Subject: Small racing quadcopter for our club range

Hello,

We supply drone racing clubs and want our own ready-to-fly quadcopter with a live camera view. It should be in the very light "toothpick" class: 115 mm between diagonally opposite motors, with 65 mm push-on propellers for 1.5 mm shafts, which pilots already carry as spares. We expect to sell 3,000 a year.

It must fly on the packs our customers own: three-cell lithium polymer, 11.1 V, 450 mAh, rated 75C, 63 x 21 x 16 mm, about 42 g, with an XT30 plug. With that pack it should take off at no more than 100 g. Full thrust should be at least four times the weight. A heat lasts two minutes and must be flown on one pack; full throttle comes in bursts of up to three seconds.

The camera is the common 14 mm wide type with an M2 thread in each side. Pilots set its tilt by hand, anywhere from level to 25 degrees up, and it must stay there. Video goes out on 5.8 GHz at 25 mW, or up to 200 mW where that is allowed. Control is on 2.4 GHz. The set-up port is USB Micro-B, and it must be usable without taking the craft apart.

These craft fly outdoors in dry weather, over grass and dust, and they hit gates and the ground every day. A pilot must be able to change a propeller or a motor at the track with a small screwdriver and no soldering iron.

The craft has to sell at club prices, so we can pay at most 75 euros for each one, without the battery. How and where the parts are made is up to you.

Regards,
Purchasing, club racing range

---

**What the brief comes to**

At the 100 g limit the weight is 0.98 N, so four times the weight is 3.9 N, or 0.98 N from each propeller. A two-minute heat on 0.45 Ah allows a mean current of 0.45 x 60 / 2 = 13.5 A, or 10.8 A with the usual fifth of the charge left to spare the cells. The pack can give 75 x 0.45 = 34 A, and its XT30 plug 30 A.

**Rotors and frame**

1. *A stretched X.* The motors sit at 37.2 mm to each side and 43.8 mm fore and aft, 114.9 mm across the diagonal. A square X would put 81 mm between neighbours and leave 16 mm between discs. The stretched one leaves about 9 mm sideways and 23 mm lengthwise. The rear rotors then meet less of the front rotors' wake, and pitch gets the longer lever, which suits a pack 63 mm long.

2. *One plate, with the pack underneath.* A second plate on long posts would add mass and cost, and the electronics would still need a cover. The pack is strapped under the plate and the craft lands on it. On top, the cover would have to carry it.

3. *Woven carbon, 2 mm.* Crashes decide this. Phenolic laminate would cost a fraction as much a sheet and wouldn't shield antennas, and it would do for flight. An arm then carries 1.1 N about 27 mm from its root, where it is 5.4 mm wide: 1.1 x 27 / (5.4 x 2² / 6) = 8 MPa, against roughly 100 MPa for the laminate. But a knock of 100 x 3.6 / 27 = 13 N on the pad, 15 times the craft's weight, would break it. Carbon, at roughly 500 MPa along its fibres, bears 67 N. Its weave is turned 45 degrees to the craft's axis, so that fibres run along all four arms. Three prongs on each pad stand 3.3 mm beyond the motor, so a gate that gets past the blades meets them before the bell.

**Getting 1.1 N from each corner**

4. *Propeller.* The two blades fall from 35 degrees at the root to 26 at the tip. At three quarters of the radius they advance about 80 mm a turn, or 44 m/s at 33,000 rpm. That suits racing speed, but in still air the blades are stalled, which costs hover time. Estimated thrust is 1.1 N each at 33,000 rpm.

5. *Motor.* It is a brushless outrunner with nine teeth and twelve poles, and it drives the propeller directly. At 6,000 rpm/V it gives 1.6 mN m an ampere, so 6.7 A gives 10.7 mN m, about what the propeller takes at full thrust. The bell is 14 mm across and the air gap 0.15 mm. Twelve magnets sit in a mild steel ring 0.65 mm thick, which works close to saturation; a thicker ring would need a larger bell.

6. *Shaft and bearings.* Two 1.5 x 4 x 2 mm ball bearings are bonded into the base. The 1.1 N of thrust passes through a clip and a brass washer to the lower bearing, and from there to a shoulder in the base.

7. *Push-on grip.* Three crush ribs in the hub reach in to 1.41 mm on the 1.5 mm shaft. Estimated grip is at least 20 N, which holds 20 x 0.75 = 15 mN m against 10.7 when new. Nylon ribs relax and wear, so used hubs are to be measured too.

**Current and heat**

8. *One board.* The flight processor and four motor controllers share one board. Separate boards would add connectors, height and cost. The drawback is that one burnt controller scraps the whole board. The four mounting points lie on a 25.5 mm square turned 45 degrees, and red silicone grommets keep rotor vibration from the gyroscope.

9. *Two current limits.* Each motor may draw 6.7 A for 3 s: 4 x 6.7 = 27 A, or 300 W at 11.1 V, within both pack and plug. After that the limit is 3.1 A, and 4 x 3.1 = 12.4 A stays under 13.5 A but not under 10.8 A. It must fall to 2.6 A a motor unless flown heats show a lower mean. The firmware must enforce both.

**Camera and canopy**

10. *A soft canopy as camera mount.* The TPU canopy holds the camera between its cheeks with two M2 screws, whose friction keeps the tilt. The lens stops against the canopy at 20 degrees down and 45 up. A separate bracket would add parts and take knocks that the TPU absorbs. The canopy pushes over three stack screws, whose threads bite into 1.7 mm holes, and two chin screws hold the nose.

**Wires that let a motor come off**

- Three wires from each motor run under its arm, held by tape, to a keyed plug. The plug reaches down through the strap slot, where fingers can reach it.
- The XT30 is tied to a tongue at the plate's tail, so a pull on the battery lead does not reach the board.
- One five-pole lead serves camera and video transmitter. It is long enough to lay the canopy beside the board while it is plugged in.
- The USB socket opens at the board's rear left edge, under a notch in the canopy.

**Making 3,000 craft and 12,000 motors a year**

- Plate: drilled and routed from carbon sheet, with the dust drawn off. Inside corners are 0.85 mm or more, so one 1.6 mm cutter does them all. The edges are sanded round, since carbon conducts and a sharp edge could cut through the motor wires' insulation.
- Canopy (TPU), propellers and posts (PA6): injection moulded, with draft on the canopy and a slide for its nose.
- Grommets: moulded silicone. Grip pad: die-cut rubber.
- Laminations: stamped. 96,000 a year pay for a progressive die.
- Bell (7075), motor base (6061), flux ring (mild steel) and shaft (hardened 420): turned. Bell and base are then milled, and the shaft is ground.
- Control board: FR4, assembled in panels.
- Bought: magnets, bearings, wire, screws, clips, plugs, camera, video transmitter, receiver and strap.

**Order of assembly**

1. Press the flux ring into the bell, glue in the magnets and press in the shaft.
2. Bond, coat and wind the stator. Fit the bearings and stator to the base, insert the rotor, then fit washer and clip.
3. Screw the motors to the plate from below. The M1.6 x 4 screws enter the base by 1.7 mm of its 2 mm, so they cannot reach a winding.
4. Screw the stack screws into their posts and stick on the grip pad.
5. Slide the board over the studs, fit the front lock nut and tie down the XT30.
6. Fit camera and transmitter in the canopy, plug in its lead, push it on and fit the chin screws.
7. Plug in and tape the motor wires. Test, then press on the propellers, each hand on its own diagonal.
8. Strap on the pack where the craft balances.

**Check against the brief**

- 115 mm diagonal, 65 mm propellers, 1.5 mm shafts: met. The pilots' own spares are to be tested: a hub without a countersunk mouth stops on the shaft's taper, up to 0.4 mm above its seat.
- Take-off mass up to 100 g: met by estimate at 88 g (46 g craft, 42 g pack); to be weighed.
- Thrust four times the weight: 4 x 1.1 / 0.86 = 5.1 by estimate; to be tested.
- Two-minute heat: to be tested. The stalled blades make hovering costly, and two minutes at 12.4 A leave charge for only about three full bursts, even if the cells are drained.
- Three-second bursts: to be tested. The board loses an estimated 12 W at 27 A, just outside the propellers' wash, and the windings carry 6.7 / 0.049 = 137 A/mm². Both temperatures have to be worked out first.
- Pack and XT30: met, with 63 x 21 x 16 mm drawn and 27 A against 34 and 30 A.
- Camera fit and tilt from 0 to 25 degrees: met, with -20 to 45 available. Holding the setting through knocks: to be tested.
- Video, radio and USB: met in layout, with 5.8 GHz at 25 to 200 mW, 2.4 GHz and Micro-B. A lock at 25 mW, for places that allow no more, isn't in the model yet and must be added. Radio and video range are to be tested, since the carbon plate shields both antennas from below. The USB port is reached with the canopy on and the rear left propeller turned aside, and has 27 mm before the motor for the plug.
- Propeller or motor changed at the track: met in layout, since a motor takes three screws, one plug and a strip of tape. Pulling by hand is to be tested, both for the propeller and for the plug, which stands only 2.4 mm below the plate.
- Dry weather, grass and dust: to be tested. The motors are open for cooling, so grit can enter the air gap.
- Hitting gates and the ground every day: to be tested, for light knocks and hard crashes alike. If the craft fell 2 m with its whole weight on one pad, a carbon arm would hold if the stop took 0.86 x 2000 / 67 = 26 mm at a steady force, or 51 mm at one that rises evenly, which turf, the bending arm and the craft's tumbling share. Phenolic would need 130 or 260 mm. Crash tests must show whether the arms are wide enough. The pack lands first and is drawn without a guard, so they must also show whether its cells need one.
- 75 euros: not costed, and open until quotes for parts and assembly are added up. The single board, push-on canopy and lack of a top plate serve it; the carbon plate works against it.

Known weak spots:

- An arm still breaks at about 500 x 3.6 / 27 = 67 N on its pad, 77 times the craft's weight, or 500 x 3.6 / 37 = 49 N on a prong's tip, and the hardest crashes may exceed that. If arms break in the tests, they must be made wider or thicker. Replacing the plate means moving everything over, which is a bench job.
- With the flux ring near saturation, the speed constant may come out nearer 6,500 rpm/V. It has to be measured on the first motors.
- There is no fuse, since a blown one would drop the craft. Pulling the XT30 isolates it.

design.py (build123d, millimetres) builds the pieces and their assembly, and ends with product, the parts list, where each made piece names the folder of its shop programs. Its other words: bodies: what moves as one, the first standing still; joins: how the copies of a body hold; joints: a tree, each at 0 in the pose drawn; holds_by: the pair that keeps a setting, or hand, or load; flexible: thin and springy; stops: copies that meet at the end of a range; cables: drawn only; order: each copy with the way it comes from, and how far; show: about six seconds of the product at work; in_place: wound, tied or threaded where it sits; yearly: how many are made in a year; spec: the ratings, loads, sizes and flows of such a product; drives: what moves each axis; balances: it walks, flies, swims or balances. Part 1 of 2:

FILE: design.py
"""Toothpick FPV racing quadcopter, 115 mm. The nose points to -y, the craft's left to +x."""
import functools
import math

from build123d import *


# ---- Layout. Heights of the frame's pieces count from the plate's underside.
MOTOR_X, MOTOR_Y, ARM_ANGLE = 37.2, 43.8, 44
ROTORS = {"front left": (1, -1), "front right": (-1, -1), "rear right": (-1, 1), "rear left": (1, 1)}
STACK_Y, STACK_PATTERN, STACK_TURN = 11.1, 25.5, 45  # whoop board pattern, 25.5 x 25.5 mm
STACK_R = STACK_PATTERN / math.sqrt(2)
STACK = [(STACK_R, STACK_Y), (-STACK_R, STACK_Y), (0, STACK_Y + STACK_R), (0, STACK_Y - STACK_R)]
CHIN = [(5.5, -24.7), (-5.5, -24.7)]
M2, M2_CLEAR, M2_PILOT, M2_GRIP = 2, 2.1, 1.6, 1.7
M16, M16_CLEAR, M16_PILOT, M16_WASHER = 1.6, 1.7, 1.3, (3.5, 0.3)

# ---- Plate
PLATE_T, PLATE_CORNER = 2, 0.9
ARM_W, PRONG_W, PRONG_R, PRONG_ANGLE = 4.6, 2.7, 10.3, 53
PAD_R, PAD_NECK, PAD_SHOULDER, PAD_WAIST = 6.2, -10.5, (-3.4, 5.9), (1.5, 4.5)
NOSE_EDGE = [(3.5, -26.1, 3), (6.2, -27.4, 2), (10.6, -23.2, 4)]  # corners: x, y, radius
SIDE_EDGE = [(17.1, -20.8, 14), (17.1, -3, 25), (20.5, STACK_Y, 5), (17.5, 21.9, 6)]
TONGUE_W, TONGUE_Y, TONGUE_HEAD_W = 4.2, (35.5, 39.2, 40.6), 7.2  # the battery lead's plug is tied to it
TAIL_EDGE = [(10.5, 23, 6), *[(TONGUE_W / 2, y, PLATE_CORNER) for y in TONGUE_Y[:2]], *[(TONGUE_HEAD_W / 2, y, 0.5) for y in TONGUE_Y[1:]]]
CLIP_HOLE = 3.4
MOTOR_PCD, MOTOR_SLOT_PCD, MOTOR_SLOT_W = 6.6, 9.4, M16_CLEAR  # three-screw motor pattern on a 6.6 mm circle
SIDE_WINDOW, SIDE_WINDOW_R = [(14.4, -18.3), (14.4, 2.2), (3.2, -6.7)], 1.6
SMALL_WINDOW = [(8, 6.7), (8, 15.5), (2.2, STACK_Y)]
STRAP_WINDOW = [(9.8, 4.6), (16.4, 4.6), (16.4, 8.3), (15.6, STACK_Y), (16.4, 13.9), (16.4, 17.6), (9.8, 17.6)]
NOSE_WINDOW = [(3.2, -23.3), (6.6, -18.3), (0, -10.8), (-6.6, -18.3), (-3.2, -23.3)]
FRONT_WINDOW = [(0, -3.8), (7.8, 2.6), (0, 8.4), (-7.8, 2.6)]
REAR_WINDOW = [(0, 13.8), (7, 19.2), (0, 25.6), (-7, 19.2)]

# ---- Posts, grommets and control board. Places on the board, except the motor sockets', are in the board's own axes.
POST_D, POST_H, POST_EDGE = 4.2, 5, 0.2
GROMMET_D, GROMMET_WAIST, GROMMET_BELOW, GROMMET_ABOVE, GROMMET_EDGE = 4.2, 3, 2.6, 2.4, 0.4
GROMMET_SQUEEZE = 0.35  # each end is moulded longer than it sits
BOARD_T, BOARD_SIDE, BOARD_HORN = 1.2, 29, 0.9
BOARD_Z = PLATE_T + POST_H + GROMMET_BELOW
DECK_Z = BOARD_Z + BOARD_T + GROMMET_ABOVE
SOCKET_X, SOCKET_Y, SOCKET_SIZE = 13.6, 3.1, (6, 2.8, 6)  # motor sockets, from the stack's centre
SOCKET_PITCH, SOCKET_PIN, SOCKET_HOLE = 2, 0.8, 1
BULLET_D, BULLET_L, KEY_SIZE = 1, 4, (0.8, 0.5, 3)  # 1 mm bullet contacts
MOTOR_PLUG_SIZE = (5.8, 2.6, 6)  # it reaches through the strap slot, to be gripped from below
PLUG_WALL, PLUG_GRIP, PLUG_PINCH = 0.55, 3.2, 0.03
SH_PITCH, SH_DEPTH, SH_H, SH_PLUG_H, SH_FOOT, SH_SHIFT = 1, 2.9, 4.25, 6.3, 1.68, 0.45  # JST SH 1.0 mm; heights count from the socket's foot
CAMERA_POLES, CAMERA_SOCKET_AT = 5, (4.9, 6.7)  # it stands, across the craft
RADIO_POLES, RADIO_SOCKET_AT = 4, (-9.9, 1.8)  # it lies
USB_AT, USB_SIZE, USB_MOUTH, USB_SHELL, USB_TONGUE = (11.8, -0.3), (5, 7.5, 2.45), 3.35, 0.3, (5, 0.6)  # USB 2.0 Micro-B, its mouth over the rear left edge
PROCESSOR_AT, PROCESSOR_SIZE = (0, -0.4), (7, 7, 0.6)
LEAD_PADS, LEAD_PAD_HOLE = [(12.3, 8.4), (8.4, 12.3)], 1.9  # battery lead: plus and minus, either side of the rear post
CAN_D, CAN_L, CAN_PITCH, CAN_WIRE, CAN_HOLE = 5, 11, 2, 0.5, 0.7
CAN_AT, CAN_DROP = (8.1, 9.2), 3.9

# ---- Canopy
WALL, DRAFT = 1.1, 1
DECK_SIDE, DECK_H, DECK_CORNER, DECK_EDGE, DECK_BLEND = 29.3, 5, 2.1, 0.7, 1.2
DECK_TOP = DECK_Z + DECK_H
BOSS_D, BOSS_LEAD = 4.2, 0.3
USB_NOTCH = (9.4, 0.8)  # in the skirt, over the socket
VENT_X, VENT_D, VENT_HUB, VENT_SPOKES, VENT_SPOKE_W, VENT_CORNER, VENT_DRAFT = 11, 6.6, 2.6, 7, 0.65, 0.1, 5
OPENING_W, OPENING_Z, OPENING_BACK = 12.2, (5.1, 25.6), -16
RIM_Y, CHIN_Y, CHIN_NOTCH = -23, -26.3, 7.6
CAMERA_Y, CAMERA_Z, CAMERA_W, CAMERA_TILT = -18.5, 13.7, 14, 21  # nano camera, 14 mm between the cheeks
TILT_RANGE = (-20, 45)
BROW_STOP_W, BROW_STOP_Y, BROW_STOP_Z = 2.4, -19.8, 23.2  # the lens meets it at full tilt
CHEEK_X, CHEEK_PAD_D = 8.15, 3.6
CHEEK_FOOT_Y, CHEEK_TOP_Y, CHEEK_R = -18.8, -6, 9.5
CREST_W = 0.9
# Side views (y, z) of the flat band round the nose opening, of the hollow into which the crest forks on the brow, and of the roof under it
RIM_FACE = [(-31, 3.2), (-30, 4.4), (-27.3, 15), (-21.7, 27)]
BROW_HOLLOW = [(-13.8, 27.7), (-17.2, 26.55), (-20.6, 25.8), (-21.7, 26.7)]
BROW_ROOF = [(OPENING_BACK, 24.7), (-21.2, 24.8), (-24.2, 25.7)]
# Arches of the pod from chin to tail: foot (y, z), crown (y, z), half width, depth of the rounding, fullness, height of the crest
POD = [
    ((-17, -1), (-30.5, -1), 8.2, 7.6, 2.2, 0),
    ((-16, 0.5), (-30.4, 5), 8.2, 6.9, 2.3, 0),
    ((-15, 2), (-30.1, 11), 8.3, 5.6, 2.6, 0),
    ((-14, 3), (-28.6, 17.2), 8.3, 5.6, 2.7, 0),
    ((-13, 4), (-25.7, 22.7), 8.4, 6.8, 2.6, 0),
    ((-12, 4.7), (-22.5, 25.9), 8.3, 9.8, 2.1, 0),
    ((-11, 5.3), (-19.2, 26.7), 8.4, 10.7, 1.9, 0),
    ((-9.5, 6), (-14.8, 27.3), 8.4, 11.2, 1.9, 0.4),
    ((-5.5, 7), (-7.5, 26.8), 8.6, 12.1, 1.8, 0.5),
    ((1, 8), (1, 25.9), 8.7, 12.4, 1.8, 0.5),
    ((8, 9), (9.2, 24.9), 8.4, 12.3, 1.85, 0.5),
    ((14, 10), (17.4, 23.9), 8.2, 12, 1.9, 0.4),
    ((18, 10.5), (24.9, 22.3), 8.0, 11.6, 2.0, 0.1),
    ((20, 10.5), (30.4, 20.3), 8.0, 11, 2.2, 0),
    ((21, 10), (32.3, 16.4), 8.0, 11, 2.1, 0),
    ((21.5, 9), (32.4, 10.7), 8.1, 10.5, 2.0, 0),
]
ARCH_ANGLES = (0, 12, 28, 44, 58, 70, 80, 86, 90)
ARCH_STEPS = (3, 3, 2, 2.6, 2.6, 2.2, 1.9, 1.5, 0.9, 0.6)

# ---- Propeller, 65 mm. Heights count from the hub's underside.
HUB_D, HUB_H, HUB_EDGE = 5.8, 6.6, 1.3
PROP_BORE, PROP_GRIP, PROP_RIB_W, PROP_LEAD = 1.7, 1.41, 0.06, 0.6  # three pointed crush ribs grip the 1.5 mm shaft, and a thumb seats it
GATE_R, GATE_D = 2, 0.8  # pin gate in the hub's underside
BLADE_CAMBER, BLADE_LAND = 0.015, 0.25
# Stations: radius, half width in plan, blade angle, height of the chord's middle, thickness; the tip is kept thick enough to fill
BLADE = [(1.5, 1.9, 35, 3.7, 1.0), (7, 2.9, 33, 4.0, 0.95), (13, 3.45, 31, 4.3, 0.85), (19, 3.5, 29, 4.6, 0.8), (26, 3.1, 27, 4.9, 0.75), (32.5, 2.25, 26, 5.2, 0.7)]
# The aerofoil from its round nose to its tapered tail: place along the chord, share of the thickness
BLADE_FILL = [(1, 0), (0.92, 0.55), (0.75, 0.85), (0.4, 1), (-0.2, 0.9), (-0.7, 0.62), (-0.9, 0.35), (-1, 0)]
BLADE_HEADINGS = (35, 126, 45, 135)

# ---- Motor, size 1103, nine teeth and twelve poles. Heights count from the plate's top face.
BELL_D, BELL_Z, RIM_Z, BELL_TOP, BELL_FLAT_D = 14, 3, 6, 8.1, 6
BELL_FOOT_R, BELL_DOME_R = 6.8, 4.8
BELL_FLOOR_Z, BELL_FLOOR_R, BELL_BORE, BELL_BOSS_D, BELL_BOSS_Z, BELL_LEAD = 6.7, 0.762, 2, 3.6, 5.7, 0.2
RELIEF_W, RELIEF_H = 1.2, 0.6  # a groove under the propeller's hub takes the gate's vestige at any angle, so the hub seats flat
SPOKES, SPOKE_W, SPOKE_ROOT_R = 11, 0.75, 0.7
POLES, MAGNET_ARC, MAGNET_ID, MAGNET_T, MAGNET_H, GLUE_GAP = 12, 21, 11.3, 0.35, BELL_BOSS_Z - BELL_Z, 0.02
RING_SEAT, RING_H, RING_PRESS, RING_CHAMFER = 13.3, 2.5, 0.03, 0.1  # the ring returns the magnets' flux and works at its steel's knee
RING_ID = MAGNET_ID + 2 * (MAGNET_T + GLUE_GAP)
POCKET_ARC, POCKET_R, POCKET_CORNER = MAGNET_ARC + 1, 6.6, 0.6  # a pocket above the flux ring spaces and stops each magnet
TEETH, STATOR_D, STATOR_BORE, YOKE_D, TOOTH_W, SHOE_T, SLOT_MOUTH = 9, 11, 5, 6.2, 1, 0.5, 0.9
STATOR_FLAT = 2.35  # from the axis: it lines up the sheets, and clocks the stator on its base
SHEET_T, SHEETS, STATOR_Z, SHEET_CORNER = 0.35, 8, 2.9, 0.18
STATOR_H = SHEETS * SHEET_T
COAT_T, COAT_BARE_D = 0.1, 5.7  # slot insulation; the seat and the pole faces stay bare
COIL = [(3.25, 2.25, 0.4), (4.65, 3.25, 0.55)]  # radius, width, height of the end turns
BASE_D, BASE_T, BASE_HUB_D, BASE_BORE, SCALLOP_R, LUGS = 9.8, 2, 5.6, 3.3, 4, 3
TUBE_D, TUBE_FLAT, TUBE_TOP = STATOR_BORE - 2 * GLUE_GAP, STATOR_FLAT - GLUE_GAP, STATOR_Z + STATOR_H
BEARING_D, BEARING_W, BEARING_TOP, INNER_RING_D, LEAD_IN = 4, 2, 5.2, 2.2, 0.1  # ball bearing 681XZZ, 1.5 x 4 x 2
BEARING_SEAT = BEARING_D + GLUE_GAP  # bonded, since a press would distort the thin ring
SHAFT_D, SHAFT_TOP, SHAFT_END, SHAFT_PRESS, SHAFT_CHAMFER = 1.5, 15, -1.7, 0.01, 0.2
LAND_D, FLANGE_D, FLANGE_T, SHAFT_LEAD = 2.1, 3, 0.35, 0.4
GROOVE_D, GROOVE_W, GROOVE_Z = 1.2, 0.5, -0.7
CLIP_D, CLIP_T, CLIP_MOUTH, WASHER_D, WASHER_T = 2.9, 0.3, 1, 2.2, 0.35  # the shim is picked for 0.05 of end play

# ---- Camera. Its z runs along the line of sight from the pivot.
CASE_W, CASE_CORNER, CASE_BEVEL, CASE_Z, HOLDER_D, HOLDER_Z = 13.6, 3.5, 1.5, (-3.4, 1.7), 9.6, 4.2
LENS_THREAD, LENS_D, LENS_Z, GLASS_D, GLASS_SEAT, GLASS_TOP = 8, 11.6, (1.2, 7, 9.7), 9.5, 8.7, 10.3
PUPIL_D, PUPIL_Z = 5.7, 9.7
LOCK_D, LOCK_H, LOCK_NOTCHES = 11, 1.7, 36
SENSOR_BOARD_T, SENSOR = 1, (5.6, 4.6, 0.8)
PIVOT_HEAD_D, PIVOT_HEAD_H, PIVOT_SLOT, PIVOT_L = 3.3, 1.6, 0.5, 4

# ---- Video transmitter under the canopy's roof, and receiver on the flight processor
VTX_Y, VTX_Z, VTX_SCREWS, VTX_BOSS_D = 2, 18.9, 20, 3.6
VTX_SIZE, VTX_SHIELD = (9.6, 24, 0.8), (7, 14, 1.4)
RX_SIZE, RX_CHIP, RX_ANTENNA, RX_AT, FOAM_T = (9.6, 10, 0.8), (4, 4, 0.9), (3.2, 1.6, 1.2), (-0.6, -1), 0.8
VTX_TOP = VTX_Z + VTX_SIZE[2]
VTX_HOLES = [(0, VTX_Y - VTX_SCREWS / 2), (0, VTX_Y + VTX_SCREWS / 2)]

# ---- Battery and its lead
VOLTS, MOTOR_AMPS = 11.1, 6.7  # three cells, and the most that one motor may draw
PACK, PACK_Y, PACK_EDGE = (21, 63, 16), 2, 2
GRIP_SIZE, GRIP_CORNER, GRIP_HOLE = (16, 49, 3), 2, 5  # it keeps the pouch off the screws' heads
GRIP_HOLE_AT = (0, STACK_Y - STACK_R - PACK_Y)
STRAP_W, STRAP_T = 10, 0.8
XT30_SIZE, XT30_NOSE, XT30_PITCH, XT30_WAIST, XT30_GRIP = (5.2, 10.2, 9.5), 5, 5, 0.4, 5
XT30_CUP_D, XT30_CUP_L = 3, 3  # solder cups in their heat-shrink sleeves
TIE_Y, TIE_W, TIE_T, TIE_HEAD = 37.4, 2.5, 1, (4.5, 4, 3)
TIE_FROM_FACE = 7.7  # where the tie lies in the plug's waist
TAPE_L, TAPE_AT, TAPE_T = 12, -19, 0.15
PHASE_WIRE, SIGNAL_WIRE, POWER_WIRE, COAX = 0.9, 0.6, 2, 1.1
PHASE_PITCH, RIBBON_PITCH, PHASE_BEND, SIGNAL_BEND, PACK_BEND = 0.95, 0.7, 3.4, 2, 6.5
# A motor's wires round its pad: the middle wire's place, the step to its neighbour, their heading
PHASE_WAY = [((1.9, 3.5, 4.2), (1.1, -0.4, 0.1), (-0.2, 1, -0.3)), ((0.6, 6.4, 0.8), (0.8, 0.3, -0.6), (-0.3, 0, -1)), ((-4.2, 4.4, -1.7), (-0.5, 0.6, -0.6), (-0.9, -1, 0.2))]
# The canopy's lead lies folded under the deck: place (x, y) and heading of its middle wire
LEAD_WAY, LEAD_Z = [((-1.3, 7.5), -90), ((2.3, 3.9), 0), ((5.9, 7.5), 90), ((5.9, 13), 90), ((9.5, 16.6), 0), ((13.1, 13), -90), ((13.1, 9.5), -90), ((12, 6.8), -135), ((5.2, 0), -135), ((1.8, -1.5), 180)], 15.1
CAMERA_LOOP, CAMERA_LOOP_R = (-9.6, 14.6), 2.3

PACK_TOP = -GRIP_SIZE[2]
PLATE_Z = STRAP_T + PACK[2] - PACK_TOP
BOTTOM = (Align.CENTER, Align.CENTER, Align.MIN)
TOP = (Align.CENTER, Align.CENTER, Align.MAX)


def polar(r, angle):
    return r * math.cos(math.radians(angle)), r * math.sin(math.radians(angle))


def rounded(corners):
    """A face from corners (x, y, radius)."""
    with BuildSketch(mode=Mode.PRIVATE) as outline:
        with BuildLine():
            FilletPolyline(*[c[:2] for c in corners], radius=[c[2] for c in corners], close=True)
        make_face()
    face = outline.face()
    return face if face.normal_at().Z > 0 else -face


def arm_heading(sx, sy):
    return sy * (ARM_ANGLE if sx > 0 else 180 - ARM_ANGLE)


def pad_place(sx, sy):
    """The middle of a motor pad on the plate's underside, x outward along the arm."""
    return Location((sx * MOTOR_X, sy * MOTOR_Y), arm_heading(sx, sy))


# ======== Plate

def pad_corners(sy):
    """The corners of a left motor pad with its three prongs, anticlockwise from neck to neck."""
    def prong(angle):
        spots = [Vector(u, v * PRONG_W / 2).rotate(Axis.Z, angle) for u, v in ((PAD_R, -1), (PRONG_R, -1), (PRONG_R, 1), (PAD_R, 1))]
        return [(p.X, p.Y, PLATE_CORNER) for p in spots]

    half = [(PAD_NECK, -ARM_W / 2, 12), (PAD_SHOULDER[0], -PAD_SHOULDER[1], 1.2), (PAD_WAIST[0], -PAD_WAIST[1], 2.5), *prong(-PRONG_ANGLE)[1:]]
    pad = half + prong(0) + [(u, -v, r) for u, v, r in reversed(half)]
    return [(*tuple((pad_place(1, sy) * Pos(u, v)).position)[:2], r) for u, v, r in pad]


def plate_outline():
    left = [*NOSE_EDGE, *pad_corners(-1), *SIDE_EDGE, *pad_corners(1), *TAIL_EDGE]
    return rounded([*left, *[(-x, y, r) for x, y, r in reversed(left)]])


def plate_windows():
    paired = [(SIDE_WINDOW, SIDE_WINDOW_R), (SMALL_WINDOW, PLATE_CORNER), (STRAP_WINDOW, PLATE_CORNER)]
    windows = [rounded([(side * x, y, r) for x, y in corners]) for corners, r in paired for side in (1, -1)]
    return windows + [rounded([(x, y, PLATE_CORNER) for x, y in corners]) for corners in (NOSE_WINDOW, FRONT_WINDOW, REAR_WINDOW)]


def pad_cutouts():
    with BuildSketch(mode=Mode.PRIVATE) as cutouts:
        Circle(CLIP_HOLE / 2)
        with PolarLocations((MOTOR_PCD + MOTOR_SLOT_PCD) / 4, LUGS):
            SlotCenterToCenter((MOTOR_SLOT_PCD - MOTOR_PCD) / 2, MOTOR_SLOT_W)
    return cutouts.sketch


def make_plate():
    outline, windows, cutouts = plate_outline(), plate_windows(), pad_cutouts()
    with BuildPart() as plate:
        with BuildSketch():
            add(outline)
            add(windows, mode=Mode.SUBTRACT)
            with Locations(*STACK, *CHIN):
                Circle(M2_CLEAR / 2, mode=Mode.SUBTRACT)
            with Locations(*[pad_place(*corner) for corner in ROTORS.values()]):
                add(cutouts, mode=Mode.SUBTRACT)
        extrude(amount=PLATE_T)
    return plate.part


# ======== Canopy

def arch(foot, crown, half, depth, fullness, crest, wall):
    """One section of the pod: two drafted legs, a superellipse and a narrow crest."""
    foot, crown = Vector(0, *foot), Vector(0, *crown)
    up, spring = (crown - foot).normalized(), (crown - foot).length - depth - crest
    half, depth, crest = half - wall, depth - wall, 0 if wall else crest
    spots = [(half, -0.5), (half, spring / 2)]
    for angle in ARCH_ANGLES:
        c, s = polar(1, angle)
        r = (c ** fullness + s ** fullness) ** (-1 / fullness)
        spots.append((half * r * c, spring + depth * r * s + crest * math.exp(-(half * r * c / CREST_W) ** 2)))
    points = []
    for x, height in spots + [(-x, height) for x, height in reversed(spots[:-1])]:
        p = foot + up * height
        points.append(Vector(x * (1 - (p.Z - CAMERA_Z) * math.tan(math.radians(DRAFT)) / half), p.Y, p.Z))
    steps = ARCH_STEPS + ARCH_STEPS[::-1]
    curve = Edge.make_spline(points, parameters=[sum(steps[:k]) for k in range(len(points))])
    return Wire([curve, Edge.make_line(points[-1], points[0])])


def pod(wall=0):
    return Solid.make_loft([arch(*row, wall) for row in POD])


def deck(wall=0):
    with BuildPart() as diamond:
        with BuildSketch(Plane.XY.offset(DECK_Z - 1)):
            with Locations((0, STACK_Y)):
                RectangleRounded(DECK_SIDE - 2 * wall, DECK_SIDE - 2 * wall, DECK_CORNER - wall, rotation=STACK_TURN)
        extrude(amount=DECK_H + 1 - wall, taper=DRAFT)
        if not wall:
            fillet(diamond.edges().group_by(Axis.Z)[-1], DECK_EDGE)
    return diamond.part


def below_canopy(reach=45, depth=15):
    """All that lies below the canopy's lower edge."""
    with BuildPart() as below:
        with BuildSketch(Plane.YZ):
            with BuildLine():
                FilletPolyline((-reach, PLATE_T), (CHEEK_FOOT_Y, PLATE_T), (CHEEK_TOP_Y, DECK_Z), (reach, DECK_Z), radius=CHEEK_R)
                Polyline((reach, DECK_Z), (reach, -depth), (-reach, -depth), (-reach, PLATE_T))
            make_face()
        extrude(amount=reach, both=True)
        with BuildSketch(Plane.XY.offset(DECK_Z)):
            with Locations(Location((0, STACK_Y), STACK_TURN) * Pos(DECK_SIDE / 2, USB_AT[1])):
                Rectangle(4 * WALL, USB_NOTCH[0])
        extrude(amount=USB_NOTCH[1], taper=DRAFT)
    return below.part


def nose_facets(reach=12):
    """What the rim's band and the brow's hollow take off the pod."""
    (chin, low, middle, high), (fork, sag, floor, lip) = RIM_FACE, BROW_HOLLOW
    with BuildPart() as facets:
        with BuildSketch(Plane.YZ):
            with BuildLine():
                ThreePointArc(low, middle, high)
                Polyline(high, (chin[0], high[1]), chin, low)
            make_face()
            with BuildLine():
                ThreePointArc(fork, sag, floor)
                Polyline(floor, lip, (lip[0] + 1, fork[1]), fork)
            make_face()
        extrude(amount=reach, both=True)
    return facets.part


@functools.cache
def canopy_skin():
    """Pod and deck as one solid, blended where they meet."""
    parts, below, facets = [pod(), deck()], below_canopy(), nose_facets()
    with BuildPart() as skin:
        add(parts)
        add(below, mode=Mode.SUBTRACT)
        seam = [e for e in skin.edges().filter_by(GeomType.BSPLINE) if abs(abs(e.center().X) - CHEEK_X) < 2 and e.center().Z > DECK_Z + 1]
        fillet(seam, DECK_BLEND)
        add(facets, mode=Mode.SUBTRACT)
    return skin.part


def brow_stop():
    """The lug, and the roof that it hangs from."""
    with BuildPart() as lug:
        with BuildSketch(Plane.XZ.offset(-OPENING_BACK)):
            with Locations((0, BROW_STOP_Z)):
                Rectangle(BROW_STOP_W, 4, align=(Align.CENTER, Align.MIN))
        extrude(amount=OPENING_BACK - BROW_STOP_Y, taper=DRAFT)
        with BuildSketch(Plane.YZ):
            with BuildLine():
                Polyline(*BROW_ROOF, (BROW_ROOF[-1][0], BROW_STOP_Z + 5), (OPENING_BACK, BROW_STOP_Z + 5), close=True)
            make_face()
        extrude(amount=CHEEK_X, both=True)
    return lug.part


@functools.cache
def canopy_room():
    """The room inside, less the nose's thick rim and stop, the screw bosses and the camera's pads."""
    parts, stop = [pod(WALL), deck(WALL)], brow_stop()
    with BuildPart() as room:
        add(parts)
        add(stop, mode=Mode.SUBTRACT)
        with BuildSketch(Plane.XY.offset(PLATE_T - 1)):
            with Locations((0, RIM_Y)):
                Rectangle(3 * CHEEK_X, 12, align=(Align.CENTER, Align.MAX))
                RectangleRounded(CHIN_NOTCH, 2 * (RIM_Y - CHIN_Y), 1.5, mode=Mode.SUBTRACT)
        extrude(amount=32, mode=Mode.SUBTRACT)
        with BuildSketch(Plane.XY.offset(DECK_Z - 2)):
            with Locations(*[Location(at, math.degrees(math.atan2(at[1] - STACK_Y, at[0]))) * Pos(2, 0) for at in STACK[:3]]):
                SlotCenterToCenter(4, BOSS_D)
        extrude(amount=14, taper=-DRAFT, mode=Mode.SUBTRACT)
        with BuildSketch(Plane.XY.offset(VTX_TOP)):
            with Locations(*VTX_HOLES):
                Circle(VTX_BOSS_D / 2)
        extrude(amount=8, taper=-DRAFT, mode=Mode.SUBTRACT)
        with Locations(*[Location((side * CAMERA_W / 2, CAMERA_Y, CAMERA_Z), (0, side * 90, 0)) for side in (1, -1)]):
            Cylinder(CHEEK_PAD_D / 2 + 0.3, WALL, align=BOTTOM, mode=Mode.SUBTRACT)
    return room.part


def nose_opening(length=24):
    """It widens forward, so that the slide can leave."""
    (low, high), stop = OPENING_Z, brow_stop()
    with BuildPart() as opening:
        with BuildSketch(Plane(Plane.XZ.offset(length - OPENING_BACK).origin, x_dir=(0, 0, 1), z_dir=(0, 1, 0))):
            with Locations(((low + high) / 2, 0)):
                SlotOverall(high - low + 0.3, OPENING_W + 0.3)
        extrude(amount=length, taper=0.6)
        add(stop, mode=Mode.SUBTRACT)
    return opening.part


def vent_holes():
    with BuildSketch(mode=Mode.PRIVATE) as vent:
        Circle(VENT_D / 2)
        Circle(VENT_HUB / 2, mode=Mode.SUBTRACT)
        with PolarLocations(VENT_D / 4, VENT_SPOKES):
            Rectangle(VENT_D / 2 + 0.2, VENT_SPOKE_W, mode=Mode.SUBTRACT)
        fillet(vent.vertices(), VENT_CORNER)
    with BuildPart() as holes:
        with BuildSketch(Plane.XY.offset(DECK_TOP - WALL)):
            with Locations(Location((VENT_X, STACK_Y), 0), Location((-VENT_X, STACK_Y), 180)):
                add(vent.sketch)
        extrude(amount=WALL + 1, taper=-VENT_DRAFT)
    return holes.part


def pilot_holes():
    """The three stack bosses are pushed over the screws' ends. The chin and the transmitter's bosses take thread-forming screws."""
    with BuildPart() as pilots:
        for places, z, d, depth in ((STACK[:3], DECK_Z, M2_GRIP, 9), (CHIN, PLATE_T, M2_PILOT, 4.6), (VTX_HOLES[:1], VTX_TOP, M16_PILOT, 5.6), (VTX_HOLES[1:], VTX_TOP, M16_PILOT, 3.7)):
            with Locations(*[(x, y, z) for x, y in places]):
                Cylinder(d / 2, depth, align=BOTTOM)
        with Locations(*[(x, y, DECK_Z) for x, y in STACK[:3]]):
            Cone(M2_GRIP / 2 + BOSS_LEAD, M2_GRIP / 2, BOSS_LEAD, align=BOTTOM)
    return pilots.part


def pivot_hole(side, length=4):
    """With a shallow flat seat for the screw's head."""
    with BuildPart() as hole:
        with Locations(Location((side * CAMERA_W / 2, CAMERA_Y, CAMERA_Z), (0, side * 90, 0))):
            Cylinder(M2_CLEAR / 2, length, align=BOTTOM)
            with Locations((0, 0, CHEEK_X - CAMERA_W / 2)):
                Cylinder(CHEEK_PAD_D / 2, length, align=BOTTOM)
    return hole.part


def make_canopy():
    skin, hollows = canopy_skin(), [canopy_room(), nose_opening(), vent_holes(), pilot_holes(), pivot_hole(1), pivot_hole(-1)]
    with BuildPart() as canopy:
        add(skin)
        for hollow in hollows:
            add(hollow, mode=Mode.SUBTRACT)
    return canopy.part


# ======== Propellers

def camber_line(station, y):
    """The height of the blade's middle surface."""
    _, _, angle, middle, _ = station
    return middle + math.tan(math.radians(angle)) * y - BLADE_CAMBER * y * y


def blade_section(station):
    radius, half, _, _, thick = station
    upper, lower = ([Vector(radius, half * f, camber_line(station, half * f) + side * (BLADE_LAND + (thick - BLADE_LAND) * share) / 2) for f, share in BLADE_FILL] for side in (1, -1))
    steps = [1 - f for f, _ in BLADE_FILL]
    return Wire([Edge.make_spline(upper, parameters=steps), Edge.make_line(upper[-1], lower[-1]), Edge.make_spline(lower, parameters=steps), Edge.make_line(lower[0], upper[0])])


def hub_bore():
    with BuildSketch(mode=Mode.PRIVATE) as bore:
        Circle(PROP_BORE / 2)
        with PolarLocations(PROP_GRIP - PROP_RIB_W / 2, 3):
            RegularPolygon(PROP_GRIP / 2, 4, mode=Mode.SUBTRACT)
        Circle(PROP_GRIP / 2)
    return bore.face()


@functools.cache
def make_propeller_ccw():
    blade, bore = Solid.make_loft([blade_section(station) for station in BLADE]), hub_bore()
    with BuildPart() as propeller:
        Cylinder(HUB_D / 2, HUB_H, align=BOTTOM)
        fillet(propeller.edges().sort_by(Axis.Z)[-1], HUB_EDGE)
        with PolarLocations(0, 2):
            add(blade)
        extrude(bore, amount=HUB_H, dir=(0, 0, 1), mode=Mode.SUBTRACT)
        Cone(PROP_GRIP / 2 + PROP_LEAD, 0, PROP_GRIP / 2 + PROP_LEAD, align=BOTTOM, mode=Mode.SUBTRACT)
    return propeller.part


def make_propeller_cw():
    return mirror(make_propeller_ccw(), Plane.XZ)


# ======== Motor

def spoke_window(reach=BELL_D / 2 + 1):
    """One window between two spokes, about +x: the root's centre, and a flank's inner and outer end."""
    half = 180 / SPOKES
    centre = (SPOKE_ROOT_R + SPOKE_W / 2) / math.sin(math.radians(half))
    inner = Vector(centre, 0) + Vector(*polar(SPOKE_ROOT_R, half + 90))
    return centre, inner, inner + Vector(*polar(reach - centre, half))


def magnet_pocket():
    """One pocket about +x, open toward the axis."""
    with BuildSketch(mode=Mode.PRIVATE) as pocket:
        with BuildLine():
            rim = CenterArc((0, 0), POCKET_R, -POCKET_ARC / 2, POCKET_ARC)
            Polyline(rim @ 1, (0, 0), rim @ 0)
        make_face()
        fillet(pocket.vertices().group_by(Axis.X)[-1], POCKET_CORNER)
    return pocket.face()


def make_bell():
    """The boss stands on the shaft's flange; the flux ring stops on the teeth between the magnets' pockets."""
    (centre, inner, outer), pocket = spoke_window(), magnet_pocket()
    ring_top, bore, boss, wall = BELL_Z + RING_H, BELL_BORE / 2, BELL_BOSS_D / 2, MAGNET_ID / 2
    with BuildPart() as bell:
        with BuildSketch(Plane.XZ) as section:
            with BuildLine():
                Polyline((BELL_FLAT_D / 2, BELL_TOP), (bore, BELL_TOP), (bore, BELL_BOSS_Z + BELL_LEAD), (bore + BELL_LEAD, BELL_BOSS_Z), (boss, BELL_BOSS_Z), (boss, BELL_FLOOR_Z),
                         (wall, BELL_FLOOR_Z), (wall, ring_top), (RING_SEAT / 2, ring_top), (RING_SEAT / 2, BELL_Z + LEAD_IN), (RING_SEAT / 2 + LEAD_IN, BELL_Z),
                         (BELL_D / 2, BELL_Z), (BELL_D / 2, RIM_Z), (BELL_FOOT_R, RIM_Z))
                RadiusArc((BELL_FOOT_R, RIM_Z), (BELL_FLAT_D / 2, BELL_TOP), -BELL_DOME_R)
            make_face()
            fillet([v for v in section.vertices() if abs(v.Y - BELL_FLOOR_Z) < 1e-3], BELL_FLOOR_R)
            with Locations((GATE_R, BELL_TOP)):
                Rectangle(RELIEF_W, RELIEF_H, align=(Align.CENTER, Align.MAX), mode=Mode.SUBTRACT)
        revolve()
        with BuildSketch(Plane.XY.offset(BELL_Z)):
            with PolarLocations(0, POLES):
                add(pocket)
        extrude(amount=MAGNET_H, mode=Mode.SUBTRACT)
        with BuildSketch(mode=Mode.PRIVATE) as window:
            with BuildLine():
                Polyline(inner, outer, (outer.X, -outer.Y), (inner.X, -inner.Y))
                ThreePointArc((inner.X, -inner.Y), (centre - SPOKE_ROOT_R, 0), inner)
            make_face()
        with BuildSketch(Plane.XY.offset(RIM_Z)):
            with PolarLocations(0, SPOKES, start_angle=180 / SPOKES):
                add(window.sketch)
        extrude(amount=BELL_TOP - RIM_Z, mode=Mode.SUBTRACT)
    return bell.part


def make_flux_ring():
    with BuildPart() as ring:
        Cylinder((RING_SEAT + RING_PRESS) / 2, RING_H, align=BOTTOM)
        chamfer(ring.edges().sort_by(Axis.Z)[-1], RING_CHAMFER)
        Hole(RING_ID / 2)
    return ring.part


def make_magnet():
    with BuildPart() as magnet:
        with BuildSketch(Plane.XZ):
            with Locations((MAGNET_ID / 2, 0)):
                Rectangle(MAGNET_T, MAGNET_H, align=Align.MIN)
        revolve(revolution_arc=MAGNET_ARC)
    return magnet.part


def make_shaft():
    """A taper leads the bell onto its seat, down to the flange; the land under that stands on the upper bearing's inner ring."""
    seat = (BELL_BORE + SHAFT_PRESS) / 2
    with BuildPart() as shaft:
        with Locations((0, 0, SHAFT_END)):
            Cylinder(SHAFT_D / 2, SHAFT_TOP - SHAFT_END, align=BOTTOM)
        chamfer(shaft.edges().filter_by(GeomType.CIRCLE), SHAFT_CHAMFER)
        with Locations((0, 0, BELL_BOSS_Z)):
            Cylinder(LAND_D / 2, BELL_BOSS_Z - BEARING_TOP, align=TOP)
            Cylinder(FLANGE_D / 2, FLANGE_T, align=TOP)
            Cylinder(seat, BELL_TOP - BELL_BOSS_Z, align=BOTTOM)
        with Locations((0, 0, BELL_TOP)):
            Cone(seat, SHAFT_D / 2, SHAFT_LEAD, align=BOTTOM)
        with BuildSketch(Plane.XZ):
            with Locations((GROOVE_D / 2, GROOVE_Z)):
                Rectangle(SHAFT_D, GROOVE_W, align=Align.MIN)
        revolve(mode=Mode.SUBTRACT)
    return shaft.part


def make_motor_base():
    with BuildPart() as base:
        with BuildSketch():
            Circle(BASE_D / 2)
            with PolarLocations(BASE_HUB_D / 2 + LEAD_IN + SCALLOP_R, LUGS, start_angle=180 / LUGS):
                Circle(SCALLOP_R, mode=Mode.SUBTRACT)
        extrude(amount=BASE_T)
        Cylinder(BASE_HUB_D / 2, STATOR_Z, align=BOTTOM)
        Cylinder(TUBE_D / 2, TUBE_TOP, align=BOTTOM)
        chamfer(base.edges().sort_by(Axis.Z)[-1], LEAD_IN)
        for mouth, depth in ((Pos(0, 0, TUBE_TOP), TUBE_TOP - BEARING_TOP + BEARING_W), (Rot(180, 0, 0), BEARING_W)):
            with Locations(mouth):
                CounterBoreHole(BASE_BORE / 2, BEARING_SEAT / 2, depth)
        chamfer([e for e in base.edges().filter_by(GeomType.CIRCLE) if abs(e.radius - BEARING_SEAT / 2) < 1e-3 and abs(e.center().Z - TUBE_TOP / 2) > BEARING_W], LEAD_IN)
        with Locations((TUBE_FLAT, 0, STATOR_Z)):
            Box(1, TUBE_D, STATOR_H, align=(Align.MIN, Align.CENTER, Align.MIN), mode=Mode.SUBTRACT)
        with PolarLocations(MOTOR_PCD / 2, LUGS):
            Hole(M16 / 2)
    return base.part


@functools.cache
def lamination_face():
    """The star of teeth, without its bore."""
    with BuildSketch(mode=Mode.PRIVATE) as sheet:
        Circle(STATOR_D / 2)
        Circle(STATOR_D / 2 - SHOE_T, mode=Mode.SUBTRACT)
        with PolarLocations(STATOR_D / 2, TEETH, start_angle=180 / TEETH):
            Rectangle(4 * SHOE_T, SLOT_MOUTH, mode=Mode.SUBTRACT)
        Circle(YOKE_D / 2)
        with PolarLocations(0, TEETH):
            Rectangle((STATOR_D - SHOE_T) / 2, TOOTH_W, align=(Align.MIN, Align.CENTER))
        fillet(sheet.vertices(), SHEET_CORNER)
    return sheet.face()


def make_lamination():
    face = lamination_face()
    with BuildPart() as lamination:
        extrude(face, amount=SHEET_T, dir=(0, 0, 1))
        with BuildSketch():
            Circle(STATOR_BORE / 2)
            with Locations((STATOR_FLAT, 0)):
                Rectangle(1, STATOR_BORE, align=(Align.MIN, Align.CENTER), mode=Mode.SUBTRACT)
        extrude(amount=SHEET_T, mode=Mode.SUBTRACT)
    return lamination.part


def make_stator_coat():
    """It lines the slots and covers both ends of the stack, so that no wire lies on a sheared edge."""
    face = lamination_face()
    with BuildPart() as coat:
        with BuildSketch(Plane.XY.offset(-COAT_T)):
            add(face)
            offset(amount=COAT_T)
            Circle(STATOR_D / 2, mode=Mode.INTERSECT)
            Circle(COAT_BARE_D / 2, mode=Mode.SUBTRACT)
        extrude(amount=STATOR_H + 2 * COAT_T)
        extrude(face, amount=STATOR_H, dir=(0, 0, 1), mode=Mode.SUBTRACT)
    return coat.part


def make_winding():
    """Nine coils, the phases on teeth 1-4-7, 2-5-8 and 3-6-9, and the ring of wires that joins them in a star."""
    tooth, stack = TOOTH_W + 2 * COAT_T, STATOR_H + 2 * COAT_T
    with BuildPart() as coil:
        for radius, width, end_turns in COIL:
            with BuildSketch(Plane.YZ.offset(radius)):
                RectangleRounded(width, stack + 2 * end_turns, 0.3 * width)
        loft()
        Box(STATOR_D, tooth + 2 * GLUE_GAP, stack + 2 * GLUE_GAP, mode=Mode.SUBTRACT)
    with BuildPart() as winding:
        with PolarLocations(0, TEETH):
            add(coil.part)
        with Locations((0, 0, stack / 2 + 0.25)):
            Torus(YOKE_D / 2 + 0.05, 0.2)
    return winding.part


def ring_part(outer, inner, height):
    with BuildPart() as ring:
        Cylinder(outer / 2, height, align=BOTTOM)
        Hole(inner / 2)
    return ring.part


def make_bearing_outer_ring():
    return ring_part(BEARING_D, INNER_RING_D + 0.2, BEARING_W)


def make_bearing_inner_ring():
    return ring_part(INNER_RING_D, SHAFT_D, BEARING_W)


def make_thrust_washer():
    return ring_part(WASHER_D, SHAFT_D + 0.05, WASHER_T)


def make_shaft_clip():
    with BuildPart() as clip:
        with BuildSketch():
            Circle(CLIP_D / 2)
            Circle(GROOVE_D / 2, mode=Mode.SUBTRACT)
            Rectangle(CLIP_D, CLIP_MOUTH, align=(Align.MIN, Align.CENTER), mode=Mode.SUBTRACT)
        extrude(amount=CLIP_T)
    return clip.part


# ======== Board stack

def make_post(bore=M2):
    """Tapped M2 right through: it is the nut that clamps its screw to the plate."""
    with BuildPart() as post:
        Cylinder(POST_D / 2, POST_H, align=BOTTOM)
        chamfer(post.edges().filter_by(GeomType.CIRCLE), POST_EDGE)
        with Locations((0, 0, POST_H), Rot(180, 0, 0)):
            CounterSinkHole(bore / 2, M2 / 2 + POST_EDGE, counter_sink_angle=90)
    return post.part


def make_grommet():
    with BuildPart() as grommet:
        with Locations((0, 0, -GROMMET_SQUEEZE)):
            Cylinder(GROMMET_D / 2, GROMMET_BELOW + BOARD_T + GROMMET_ABOVE + 2 * GROMMET_SQUEEZE, align=BOTTOM)
        fillet(grommet.edges().filter_by(GeomType.CIRCLE), GROMMET_EDGE)
        with BuildSketch(Plane.XZ):
            with Locations((GROMMET_WAIST / 2, GROMMET_BELOW)):
                Rectangle(GROMMET_D, BOARD_T, align=Align.MIN)
        revolve(mode=Mode.SUBTRACT)
        Hole(M2 / 2)
    return grommet.part


def board_face():
    """A square whose corners end in open forks for the grommets."""
    with BuildSketch(mode=Mode.PRIVATE) as outline:
        Rectangle(BOARD_SIDE, BOARD_SIDE)
        Rectangle(2 * (STACK_R + BOARD_HORN), 2 * (STACK_R + BOARD_HORN), rotation=STACK_TURN, mode=Mode.INTERSECT)
        with GridLocations(STACK_PATTERN, STACK_PATTERN, 2, 2):
            Circle(GROMMET_WAIST / 2, mode=Mode.SUBTRACT)
    return outline.face()


def socket_place(sx, sy):
    """A motor socket in the board's axes; its pins run fore and aft."""
    return Rot(0, 0, -STACK_TURN) * Location((sx * SOCKET_X, sy * SOCKET_Y), 90 * sx)


def make_control_board():
    face = board_face()
    with BuildPart() as board:
        with BuildSketch():
            add(face)
            with Locations(*[socket_place(*corner) for corner in ROTORS.values()]):
                with GridLocations(SOCKET_PITCH, 0, 3, 1):
                    Circle(SOCKET_HOLE / 2, mode=Mode.SUBTRACT)
            with Locations(*LEAD_PADS):
                Circle(LEAD_PAD_HOLE / 2, mode=Mode.SUBTRACT)
            with Locations(Location(CAN_AT, STACK_TURN)):
                with GridLocations(0, CAN_PITCH, 1, 2):
                    Circle(CAN_HOLE / 2, mode=Mode.SUBTRACT)
        extrude(amount=BOARD_T)
    return board.part


def plug_nose(size, pinch=0):
    """The part of a plug that enters a socket of this size, with its key rib."""
    width, depth, height = size
    with BuildPart() as nose:
        with BuildSketch(Plane.XY.offset(height - PLUG_GRIP)):
            Rectangle(width - 2 * PLUG_WALL - pinch, depth - 2 * PLUG_WALL)
            with Locations((0, depth / 2 - PLUG_WALL)):
                Rectangle(1, PLUG_WALL)
        extrude(amount=PLUG_GRIP)
    return nose.part


def plug_part(size, top):
    """A crimp housing, where it sits in its socket."""
    (width, depth, height), nose = size, plug_nose(size)
    with BuildPart() as plug:
        add(nose)
        with Locations((0, 0, height)):
            Box(width, depth - 0.1, top - height, align=BOTTOM)
    return plug.part


def socket_part(size):
    """Its pocket pinches the plug endwise."""
    pocket = plug_nose(size, PLUG_PINCH)
    with BuildPart() as socket:
        Box(*size, align=BOTTOM)
        add(pocket, mode=Mode.SUBTRACT)
    return socket.part


def motor_plug_nose(pinch=0):
    """Three pins and, to one side, the key."""
    height = SOCKET_SIZE[2]
    with BuildPart() as nose:
        with Locations((0, 0, height)):
            with GridLocations(SOCKET_PITCH, 0, 3, 1):
                Cylinder((BULLET_D - pinch) / 2, BULLET_L, align=TOP)
        with Locations((SOCKET_PITCH / 2, SOCKET_SIZE[1] / 2, height)):
            Box(*KEY_SIZE, align=(Align.CENTER, Align.MAX, Align.MAX))
    return nose.part


def make_motor_plug():
    nose = motor_plug_nose()
    with BuildPart() as plug:
        with Locations((0, 0, SOCKET_SIZE[2])):
            Box(*MOTOR_PLUG_SIZE, align=BOTTOM)
        fillet(plug.edges().filter_by(Axis.Z), 0.4)
        add(nose)
    return plug.part


def make_motor_socket():
    pockets = motor_plug_nose(PLUG_PINCH)
    with BuildPart() as socket:
        Box(*SOCKET_SIZE, align=BOTTOM)
        add(pockets, mode=Mode.SUBTRACT)
        with GridLocations(SOCKET_PITCH, 0, 3, 1):
            Cylinder(SOCKET_PIN / 2, BOARD_T + 0.5, align=TOP)
    return socket.part


def sh_size(poles):
    return (poles + 2) * SH_PITCH, SH_DEPTH, SH_H


def make_camera_plug():
    return plug_part(sh_size(CAMERA_POLES), SH_PLUG_H)


def make_radio_plug():
    return plug_part(sh_size(RADIO_POLES), SH_PLUG_H)


def make_camera_socket():
    return socket_part(sh_size(CAMERA_POLES))


def make_radio_socket():
    return socket_part(sh_size(RADIO_POLES))


def make_usb_socket():
    """A steel shell round the tongue that carries the contacts; its mouth looks along +x."""
    length, width, height = USB_SIZE
    mouth = Plane.YZ.offset(USB_MOUTH)
    with BuildPart() as socket:
        with BuildSketch(mouth) as shell:
            Rectangle(width, height, align=(Align.CENTER, Align.MIN))
            chamfer(shell.vertices().group_by(Axis.Y)[-1], 0.9)
        extrude(amount=-length)
        with BuildSketch(mouth):
            add(shell.sketch_local)
            offset(amount=-USB_SHELL)
            with Locations((0, 0.9)):
                Rectangle(*USB_TONGUE, mode=Mode.SUBTRACT)
        extrude(amount=-0.7 * length, mode=Mode.SUBTRACT)
    return socket.part


def make_flight_processor():
    with BuildPart() as chip:
        Box(*PROCESSOR_SIZE, align=BOTTOM)
    return chip.part


def make_capacitor():
    """The can lies under the board; its leads are bent up into their holes."""
    with BuildPart() as capacitor:
        with Locations(Location((-1.2, 0, -CAN_DROP), (0, -90, 0))):
            Cylinder(CAN_D / 2, CAN_L, align=BOTTOM)
        fillet(capacitor.edges().filter_by(GeomType.CIRCLE), 0.4)
        for y in (-CAN_PITCH / 2, CAN_PITCH / 2):
            with BuildLine() as lead:
                FilletPolyline((0, y, BOARD_T + 0.4), (0, y, -CAN_DROP), (-1.5, y, -CAN_DROP), radius=0.7)
            with BuildSketch(Plane((0, y, BOARD_T + 0.4))):
                Circle(CAN_WIRE / 2)
            sweep(path=lead.line)
    return capacitor.part


# ======== Camera

def make_camera_case():
    back, front = CASE_Z
    with BuildPart() as case:
        with BuildSketch(Plane.XY.offset(back)):
            RectangleRounded(CASE_W, CASE_W, CASE_CORNER)
        extrude(amount=front - back)
        chamfer(case.edges().group_by(Axis.Z)[-1], CASE_BEVEL)
        Cylinder(HOLDER_D / 2, HOLDER_Z, align=BOTTOM)
        Cylinder(front - 0.1, CAMERA_W, rotation=(0, 90, 0))
        Hole(LENS_THREAD / 2)
        Cylinder(M2 / 2, CAMERA_W, rotation=(0, 90, 0), mode=Mode.SUBTRACT)
    return case.part


def make_sensor_board():
    with BuildPart() as board:
        with BuildSketch():
            RectangleRounded(CASE_W - 0.4, CASE_W - 0.4, CASE_CORNER)
        extrude(amount=-SENSOR_BOARD_T)
        Box(*SENSOR, align=BOTTOM)
    return board.part


def make_lens_barrel():
    back, neck, front = LENS_Z
    with BuildPart() as barrel:
        with Locations((0, 0, neck)):
            Cylinder(LENS_D / 2, front - neck, align=BOTTOM)
        chamfer(barrel.edges().filter_by(GeomType.CIRCLE), 0.3)
        with Locations((0, 0, back)):
            Cylinder(LENS_THREAD / 2, neck - back, align=BOTTOM)
        with Locations((0, 0, front)):
            CounterBoreHole(LENS_THREAD / 2 - 1, GLASS_D / 2, front - GLASS_SEAT)
    return barrel.part


def make_lens_glass():
    rim = LENS_Z[2] - 0.2
    with BuildPart() as glass:
        with BuildSketch(Plane.XZ):
            with BuildLine():
                Polyline((0, GLASS_TOP), (0, GLASS_SEAT), (GLASS_D / 2, GLASS_SEAT), (GLASS_D / 2, rim), (PUPIL_D / 2, PUPIL_Z))
                TangentArc((0, GLASS_TOP), (PUPIL_D / 2, PUPIL_Z), tangent=(1, 0))
            make_face()
        revolve()
    return glass.part


def make_lock_ring():
    with BuildPart() as ring:
        with BuildSketch():
            Circle(LOCK_D / 2)
            Circle(LENS_THREAD / 2, mode=Mode.SUBTRACT)
            with PolarLocations(LOCK_D / 2, LOCK_NOTCHES):
                Rectangle(0.4, 0.4, rotation=45, mode=Mode.SUBTRACT)
        extrude(amount=LOCK_H)
    return ring.part


def make_camera_screw():
    with BuildPart() as screw:
        Cylinder(PIVOT_HEAD_D / 2, PIVOT_HEAD_H, align=BOTTOM)
        fillet(screw.edges().sort_by(Axis.Z)[-1], 0.8)
        with Locations((0, 0, PIVOT_HEAD_H)):
            Box(PIVOT_HEAD_D, PIVOT_SLOT, PIVOT_HEAD_H, mode=Mode.SUBTRACT)
        Cylinder(M2 / 2, PIVOT_L, align=TOP)
    return screw.part


# ======== Radio, battery and fittings

def make_video_transmitter():
    with BuildPart() as transmitter:
        with BuildSketch():
            RectangleRounded(*VTX_SIZE[:2], 2)
            with GridLocations(0, VTX_SCREWS, 1, 2):
                Circle(M16_CLEAR / 2, mode=Mode.SUBTRACT)
        extrude(amount=VTX_SIZE[2])
        with Locations((0, 0, VTX_SIZE[2])):
            Box(*VTX_SHIELD, align=BOTTOM)
    return transmitter.part

def make_receiver():
    """With its radio chip and its ceramic antenna."""
    with BuildPart() as receiver:
        Box(*RX_SIZE, align=BOTTOM)
        with Locations((2, -0.5, RX_SIZE[2])):
            Box(*RX_CHIP, align=BOTTOM)
        with Locations((-2.6, 3.8, RX_SIZE[2])):
            Box(*RX_ANTENNA, align=BOTTOM)
    return receiver.part


def make_foam_tape():
    with BuildPart() as tape:
        Box(*PROCESSOR_SIZE[:2], FOAM_T, align=BOTTOM)
    return tape.part


def make_battery():
    with BuildPart() as battery:
        Box(*PACK, align=TOP)
        fillet(battery.edges(), PACK_EDGE)
    return battery.part


def make_grip_pad():
    with BuildPart() as pad:
        with BuildSketch():
            RectangleRounded(*GRIP_SIZE[:2], GRIP_CORNER)
            with Locations(GRIP_HOLE_AT):
                Circle(GRIP_HOLE / 2, mode=Mode.SUBTRACT)
        extrude(amount=GRIP_SIZE[2])
    return pad.part


def make_strap():
    """A loop round the battery, up through the plate's two slots and across its top."""
    half, bottom = PACK[0] / 2, PACK_TOP - PACK[2]
    inner = rounded([(half, bottom, PACK_EDGE), (half, PLATE_T, STRAP_T), (-half, PLATE_T, STRAP_T), (-half, bottom, PACK_EDGE)])
    with BuildPart() as strap:
        with BuildSketch(Plane.XZ):
            add(inner)
            offset(amount=STRAP_T)
            add(inner, mode=Mode.SUBTRACT)
        extrude(amount=STRAP_W / 2, both=True)
    return strap.part


def make_wire_tape():
    """Laid over three wires and stuck to the arm's underside on both sides of them."""
    room = 2 * PHASE_PITCH + PHASE_WIRE + 0.1, PHASE_WIRE + 0.1
    with BuildPart() as tape:
        Box(TAPE_L, ARM_W - 0.2, TAPE_T, align=TOP)
        Box(TAPE_L, room[0] + 2 * TAPE_T, room[1] + TAPE_T, align=TOP)
        Box(TAPE_L, *room, align=TOP, mode=Mode.SUBTRACT)
    return tape.part


def xt30_outline(inset=0):
    """Keyed by its ends: the square one, at +y, is plus, and the round one minus."""
    w, h = XT30_SIZE[0] / 2 - inset, XT30_SIZE[1] / 2 - inset
    return rounded([(w, -h, w - 0.4), (w, h, 0.5), (-w, h, 0.5), (-w, -h, w - 0.4)])


def make_lead_plug():
    """XT30, male: a shroud round two pins, and behind it a waist and two solder cups."""
    body, shroud, waist = xt30_outline(), xt30_outline(0.6), xt30_outline(XT30_WAIST)
    with BuildPart() as plug:
        extrude(body, amount=-XT30_SIZE[2])
        extrude(shroud, amount=-XT30_NOSE, mode=Mode.SUBTRACT)
        with GridLocations(0, XT30_PITCH, 1, 2):
            Cylinder(1, XT30_NOSE, align=TOP)
            with Locations((0, 0, -XT30_SIZE[2])):
                Cylinder(XT30_CUP_D / 2, XT30_CUP_L, align=TOP)
        with BuildSketch(Plane.XY.offset(-TIE_FROM_FACE)):
            add(body)
            add(waist, mode=Mode.SUBTRACT)
        extrude(amount=TIE_W / 2 + 0.1, both=True, mode=Mode.SUBTRACT)
    return plug.part


def make_battery_plug():
    """XT30, female."""
    body, nose = xt30_outline(), xt30_outline(0.6)
    with BuildPart() as plug:
        extrude(body, amount=XT30_GRIP)
        extrude(nose, amount=-XT30_NOSE)
        with GridLocations(0, XT30_PITCH, 1, 2):
            Cylinder(1, XT30_NOSE, align=TOP, mode=Mode.SUBTRACT)
    return plug.part


def make_cable_tie():
    """Round the plug's waist and the plate's tongue, its head underneath."""
    side, top = XT30_SIZE[1] / 2 - XT30_WAIST, PLATE_T + XT30_SIZE[0] - XT30_WAIST
    half = [(TONGUE_W / 2 + 0.1, 0, 0.1), (side, PLATE_T, 1), (side, top, 0.5)]
    inner = rounded(half + [(-x, z, r) for x, z, r in reversed(half)])
    with BuildPart() as tie:
        with BuildSketch(Plane.XZ):
            add(inner)
            offset(amount=TIE_T)
            add(inner, mode=Mode.SUBTRACT)
        extrude(amount=TIE_W / 2, both=True)
        Box(*TIE_HEAD, align=TOP)
    return tie.part


def pan_screw(d, length, head_d, head_h):
    """A cross-recessed pan head screw."""
    with BuildPart() as screw:
        Cylinder(head_d / 2, head_h, align=BOTTOM)
        fillet(screw.edges().sort_by(Axis.Z)[-1], head_h * 0.55)
        with Locations((0, 0, head_h)):
            Box(head_d * 0.55, d / 4, head_h, mode=Mode.SUBTRACT)
            Box(d / 4, head_d * 0.55, head_h, mode=Mode.SUBTRACT)
        Cylinder(d / 2, length, align=TOP)
        chamfer(screw.edges().sort_by(Axis.Z)[0], d / 8)
    return screw.part


def make_motor_screw():
    return pan_screw(M16, 4, 3.2, 1.3)


def make_motor_washer():
    return ring_part(M16_WASHER[0], M16_CLEAR, M16_WASHER[1])


def make_stack_screw():
    return pan_screw(M2, 18, 4, 1.6)


def make_front_screw():
    return pan_screw(M2, 16, 4, 1.6)


def make_chin_screw():
    return pan_screw(M2, 6, 3.8, 1.6)


def make_transmitter_screw():
    return pan_screw(M16, 4, 3.2, 1.3)


def make_lock_nut():
    with BuildPart() as nut:
        with BuildSketch():
            RegularPolygon(2, 6, major_radius=False)
        extrude(amount=1.6)
        Cylinder(1.9, 2.2, align=BOTTOM)
        Hole(M2 / 2)
    return nut.part


# ======== Places

FRAME = Pos(0, 0, PLATE_Z)
UPSIDE_DOWN = Rot(180, 0, 0)
PADS = [FRAME * pad_place(*corner) for corner in ROTORS.values()]
MOTORS = [pad * Pos(0, 0, PLATE_T) for pad in PADS]
MOTOR_SCREWS = [pad * Pos(*polar(MOTOR_PCD / 2, k * 360 / LUGS), -M16_WASHER[1]) for pad in PADS for k in range(LUGS)]
BELLS = [Pos(motor.position) for motor in MOTORS]
PROPELLERS = [bell * Location((0, 0, BELL_TOP), heading) for bell, heading in zip(BELLS, BLADE_HEADINGS)]
BEARINGS = [motor * Pos(0, 0, z) for motor in MOTORS for z in (0, BEARING_TOP - BEARING_W)]
BOARD = FRAME * Location((0, STACK_Y, BOARD_Z), STACK_TURN)
SOCKETS = [BOARD * socket_place(*corner) * UPSIDE_DOWN for corner in ROTORS.values()]
CAMERA_SOCKET = BOARD * Location((*CAMERA_SOCKET_AT, BOARD_T), -STACK_TURN) * Pos(0, SH_SHIFT)
RADIO_SOCKET = BOARD * Pos(*RADIO_SOCKET_AT, BOARD_T) * Location((0, SH_FOOT, SH_DEPTH / 2), (90, 0, 0))
PROCESSOR = BOARD * Pos(*PROCESSOR_AT, BOARD_T)
RECEIVER = BOARD * Pos(*RX_AT, BOARD_T + PROCESSOR_SIZE[2] + FOAM_T)
CAMERA = FRAME * Location((0, CAMERA_Y, CAMERA_Z), (90 - CAMERA_TILT, 0, 0))
VTX = FRAME * Pos(0, VTX_Y, VTX_Z)
XT30 = FRAME * Plane((0, TIE_Y + TIE_FROM_FACE, PLATE_T + XT30_SIZE[0] / 2), x_dir=(0, 0, 1), z_dir=(0, 1, 0)).location

if __name__ == "__main__":
    base, lamination, winding, bell, flux_ring, magnet, shaft = make_motor_base(), make_lamination(), make_winding(), make_bell(), make_flux_ring(), make_magnet(), make_shaft()
    outer_ring, inner_ring, washer, clip, motor_screw = make_bearing_outer_ring(), make_bearing_inner_ring(), make_thrust_washer(), make_shaft_clip(), make_motor_screw()
    clockwise, anticlockwise, post, grommet, tape = make_propeller_cw(), make_propeller_ccw(), make_post(), make_grommet(), make_wire_tape()
    motor_socket, motor_plug, motor_washer, coat = make_motor_socket(), make_motor_plug(), make_motor_washer(), make_stator_coat()
    stack_screw, chin_screw, transmitter_screw, camera_screw = make_stack_screw(), make_chin_screw(), make_transmitter_screw(), make_camera_screw()
    assembly = Compound(children=[
        FRAME * make_plate(),  # Plate-1
        FRAME * make_canopy(),  # Canopy-1
        *[m * base for m in MOTORS],  # Motor base
        *[m * Pos(0, 0, STATOR_Z + k * SHEET_T) * lamination for m in MOTORS for k in range(SHEETS)],  # Lamination
        *[m * Pos(0, 0, STATOR_Z) * coat for m in MOTORS],  # Stator coat
        *[m * Pos(0, 0, STATOR_Z + STATOR_H / 2) * winding for m in MOTORS],  # Winding
        *[b * outer_ring for b in BEARINGS],  # Bearing outer ring
        *[b * inner_ring for b in BEARINGS],  # Bearing inner ring
        *[b * bell for b in BELLS],  # Bell
        *[b * Pos(0, 0, BELL_Z) * flux_ring for b in BELLS],  # Flux ring
        *[b * Location((0, 0, BELL_Z), k * 360 / POLES - MAGNET_ARC / 2) * magnet for b in BELLS for k in range(POLES)],  # Magnet
        *[b * shaft for b in BELLS],  # Shaft
        *[b * Pos(0, 0, GROOVE_Z + CLIP_T) * washer for b in BELLS],  # Thrust washer
        *[b * Pos(0, 0, GROOVE_Z) * clip for b in BELLS],  # Shaft clip
        *[s * motor_washer for s in MOTOR_SCREWS],  # Motor washer
        *[s * UPSIDE_DOWN * motor_screw for s in MOTOR_SCREWS],  # Motor screw
        *[p * clockwise for p in PROPELLERS[0::2]],  # Propeller CW
        *[p * anticlockwise for p in PROPELLERS[1::2]],  # Propeller CCW
        *[p * Pos(TAPE_AT, 0) * tape for p in PADS],  # Wire tape
        *[FRAME * Pos(x, y, PLATE_T) * post for x, y in STACK],  # Post
        *[FRAME * Pos(x, y, PLATE_T + POST_H) * grommet for x, y in STACK],  # Grommet
        BOARD * make_control_board(),  # Control board-1
        *[s * motor_socket for s in SOCKETS],  # Motor socket
        *[s * motor_plug for s in SOCKETS],  # Motor plug
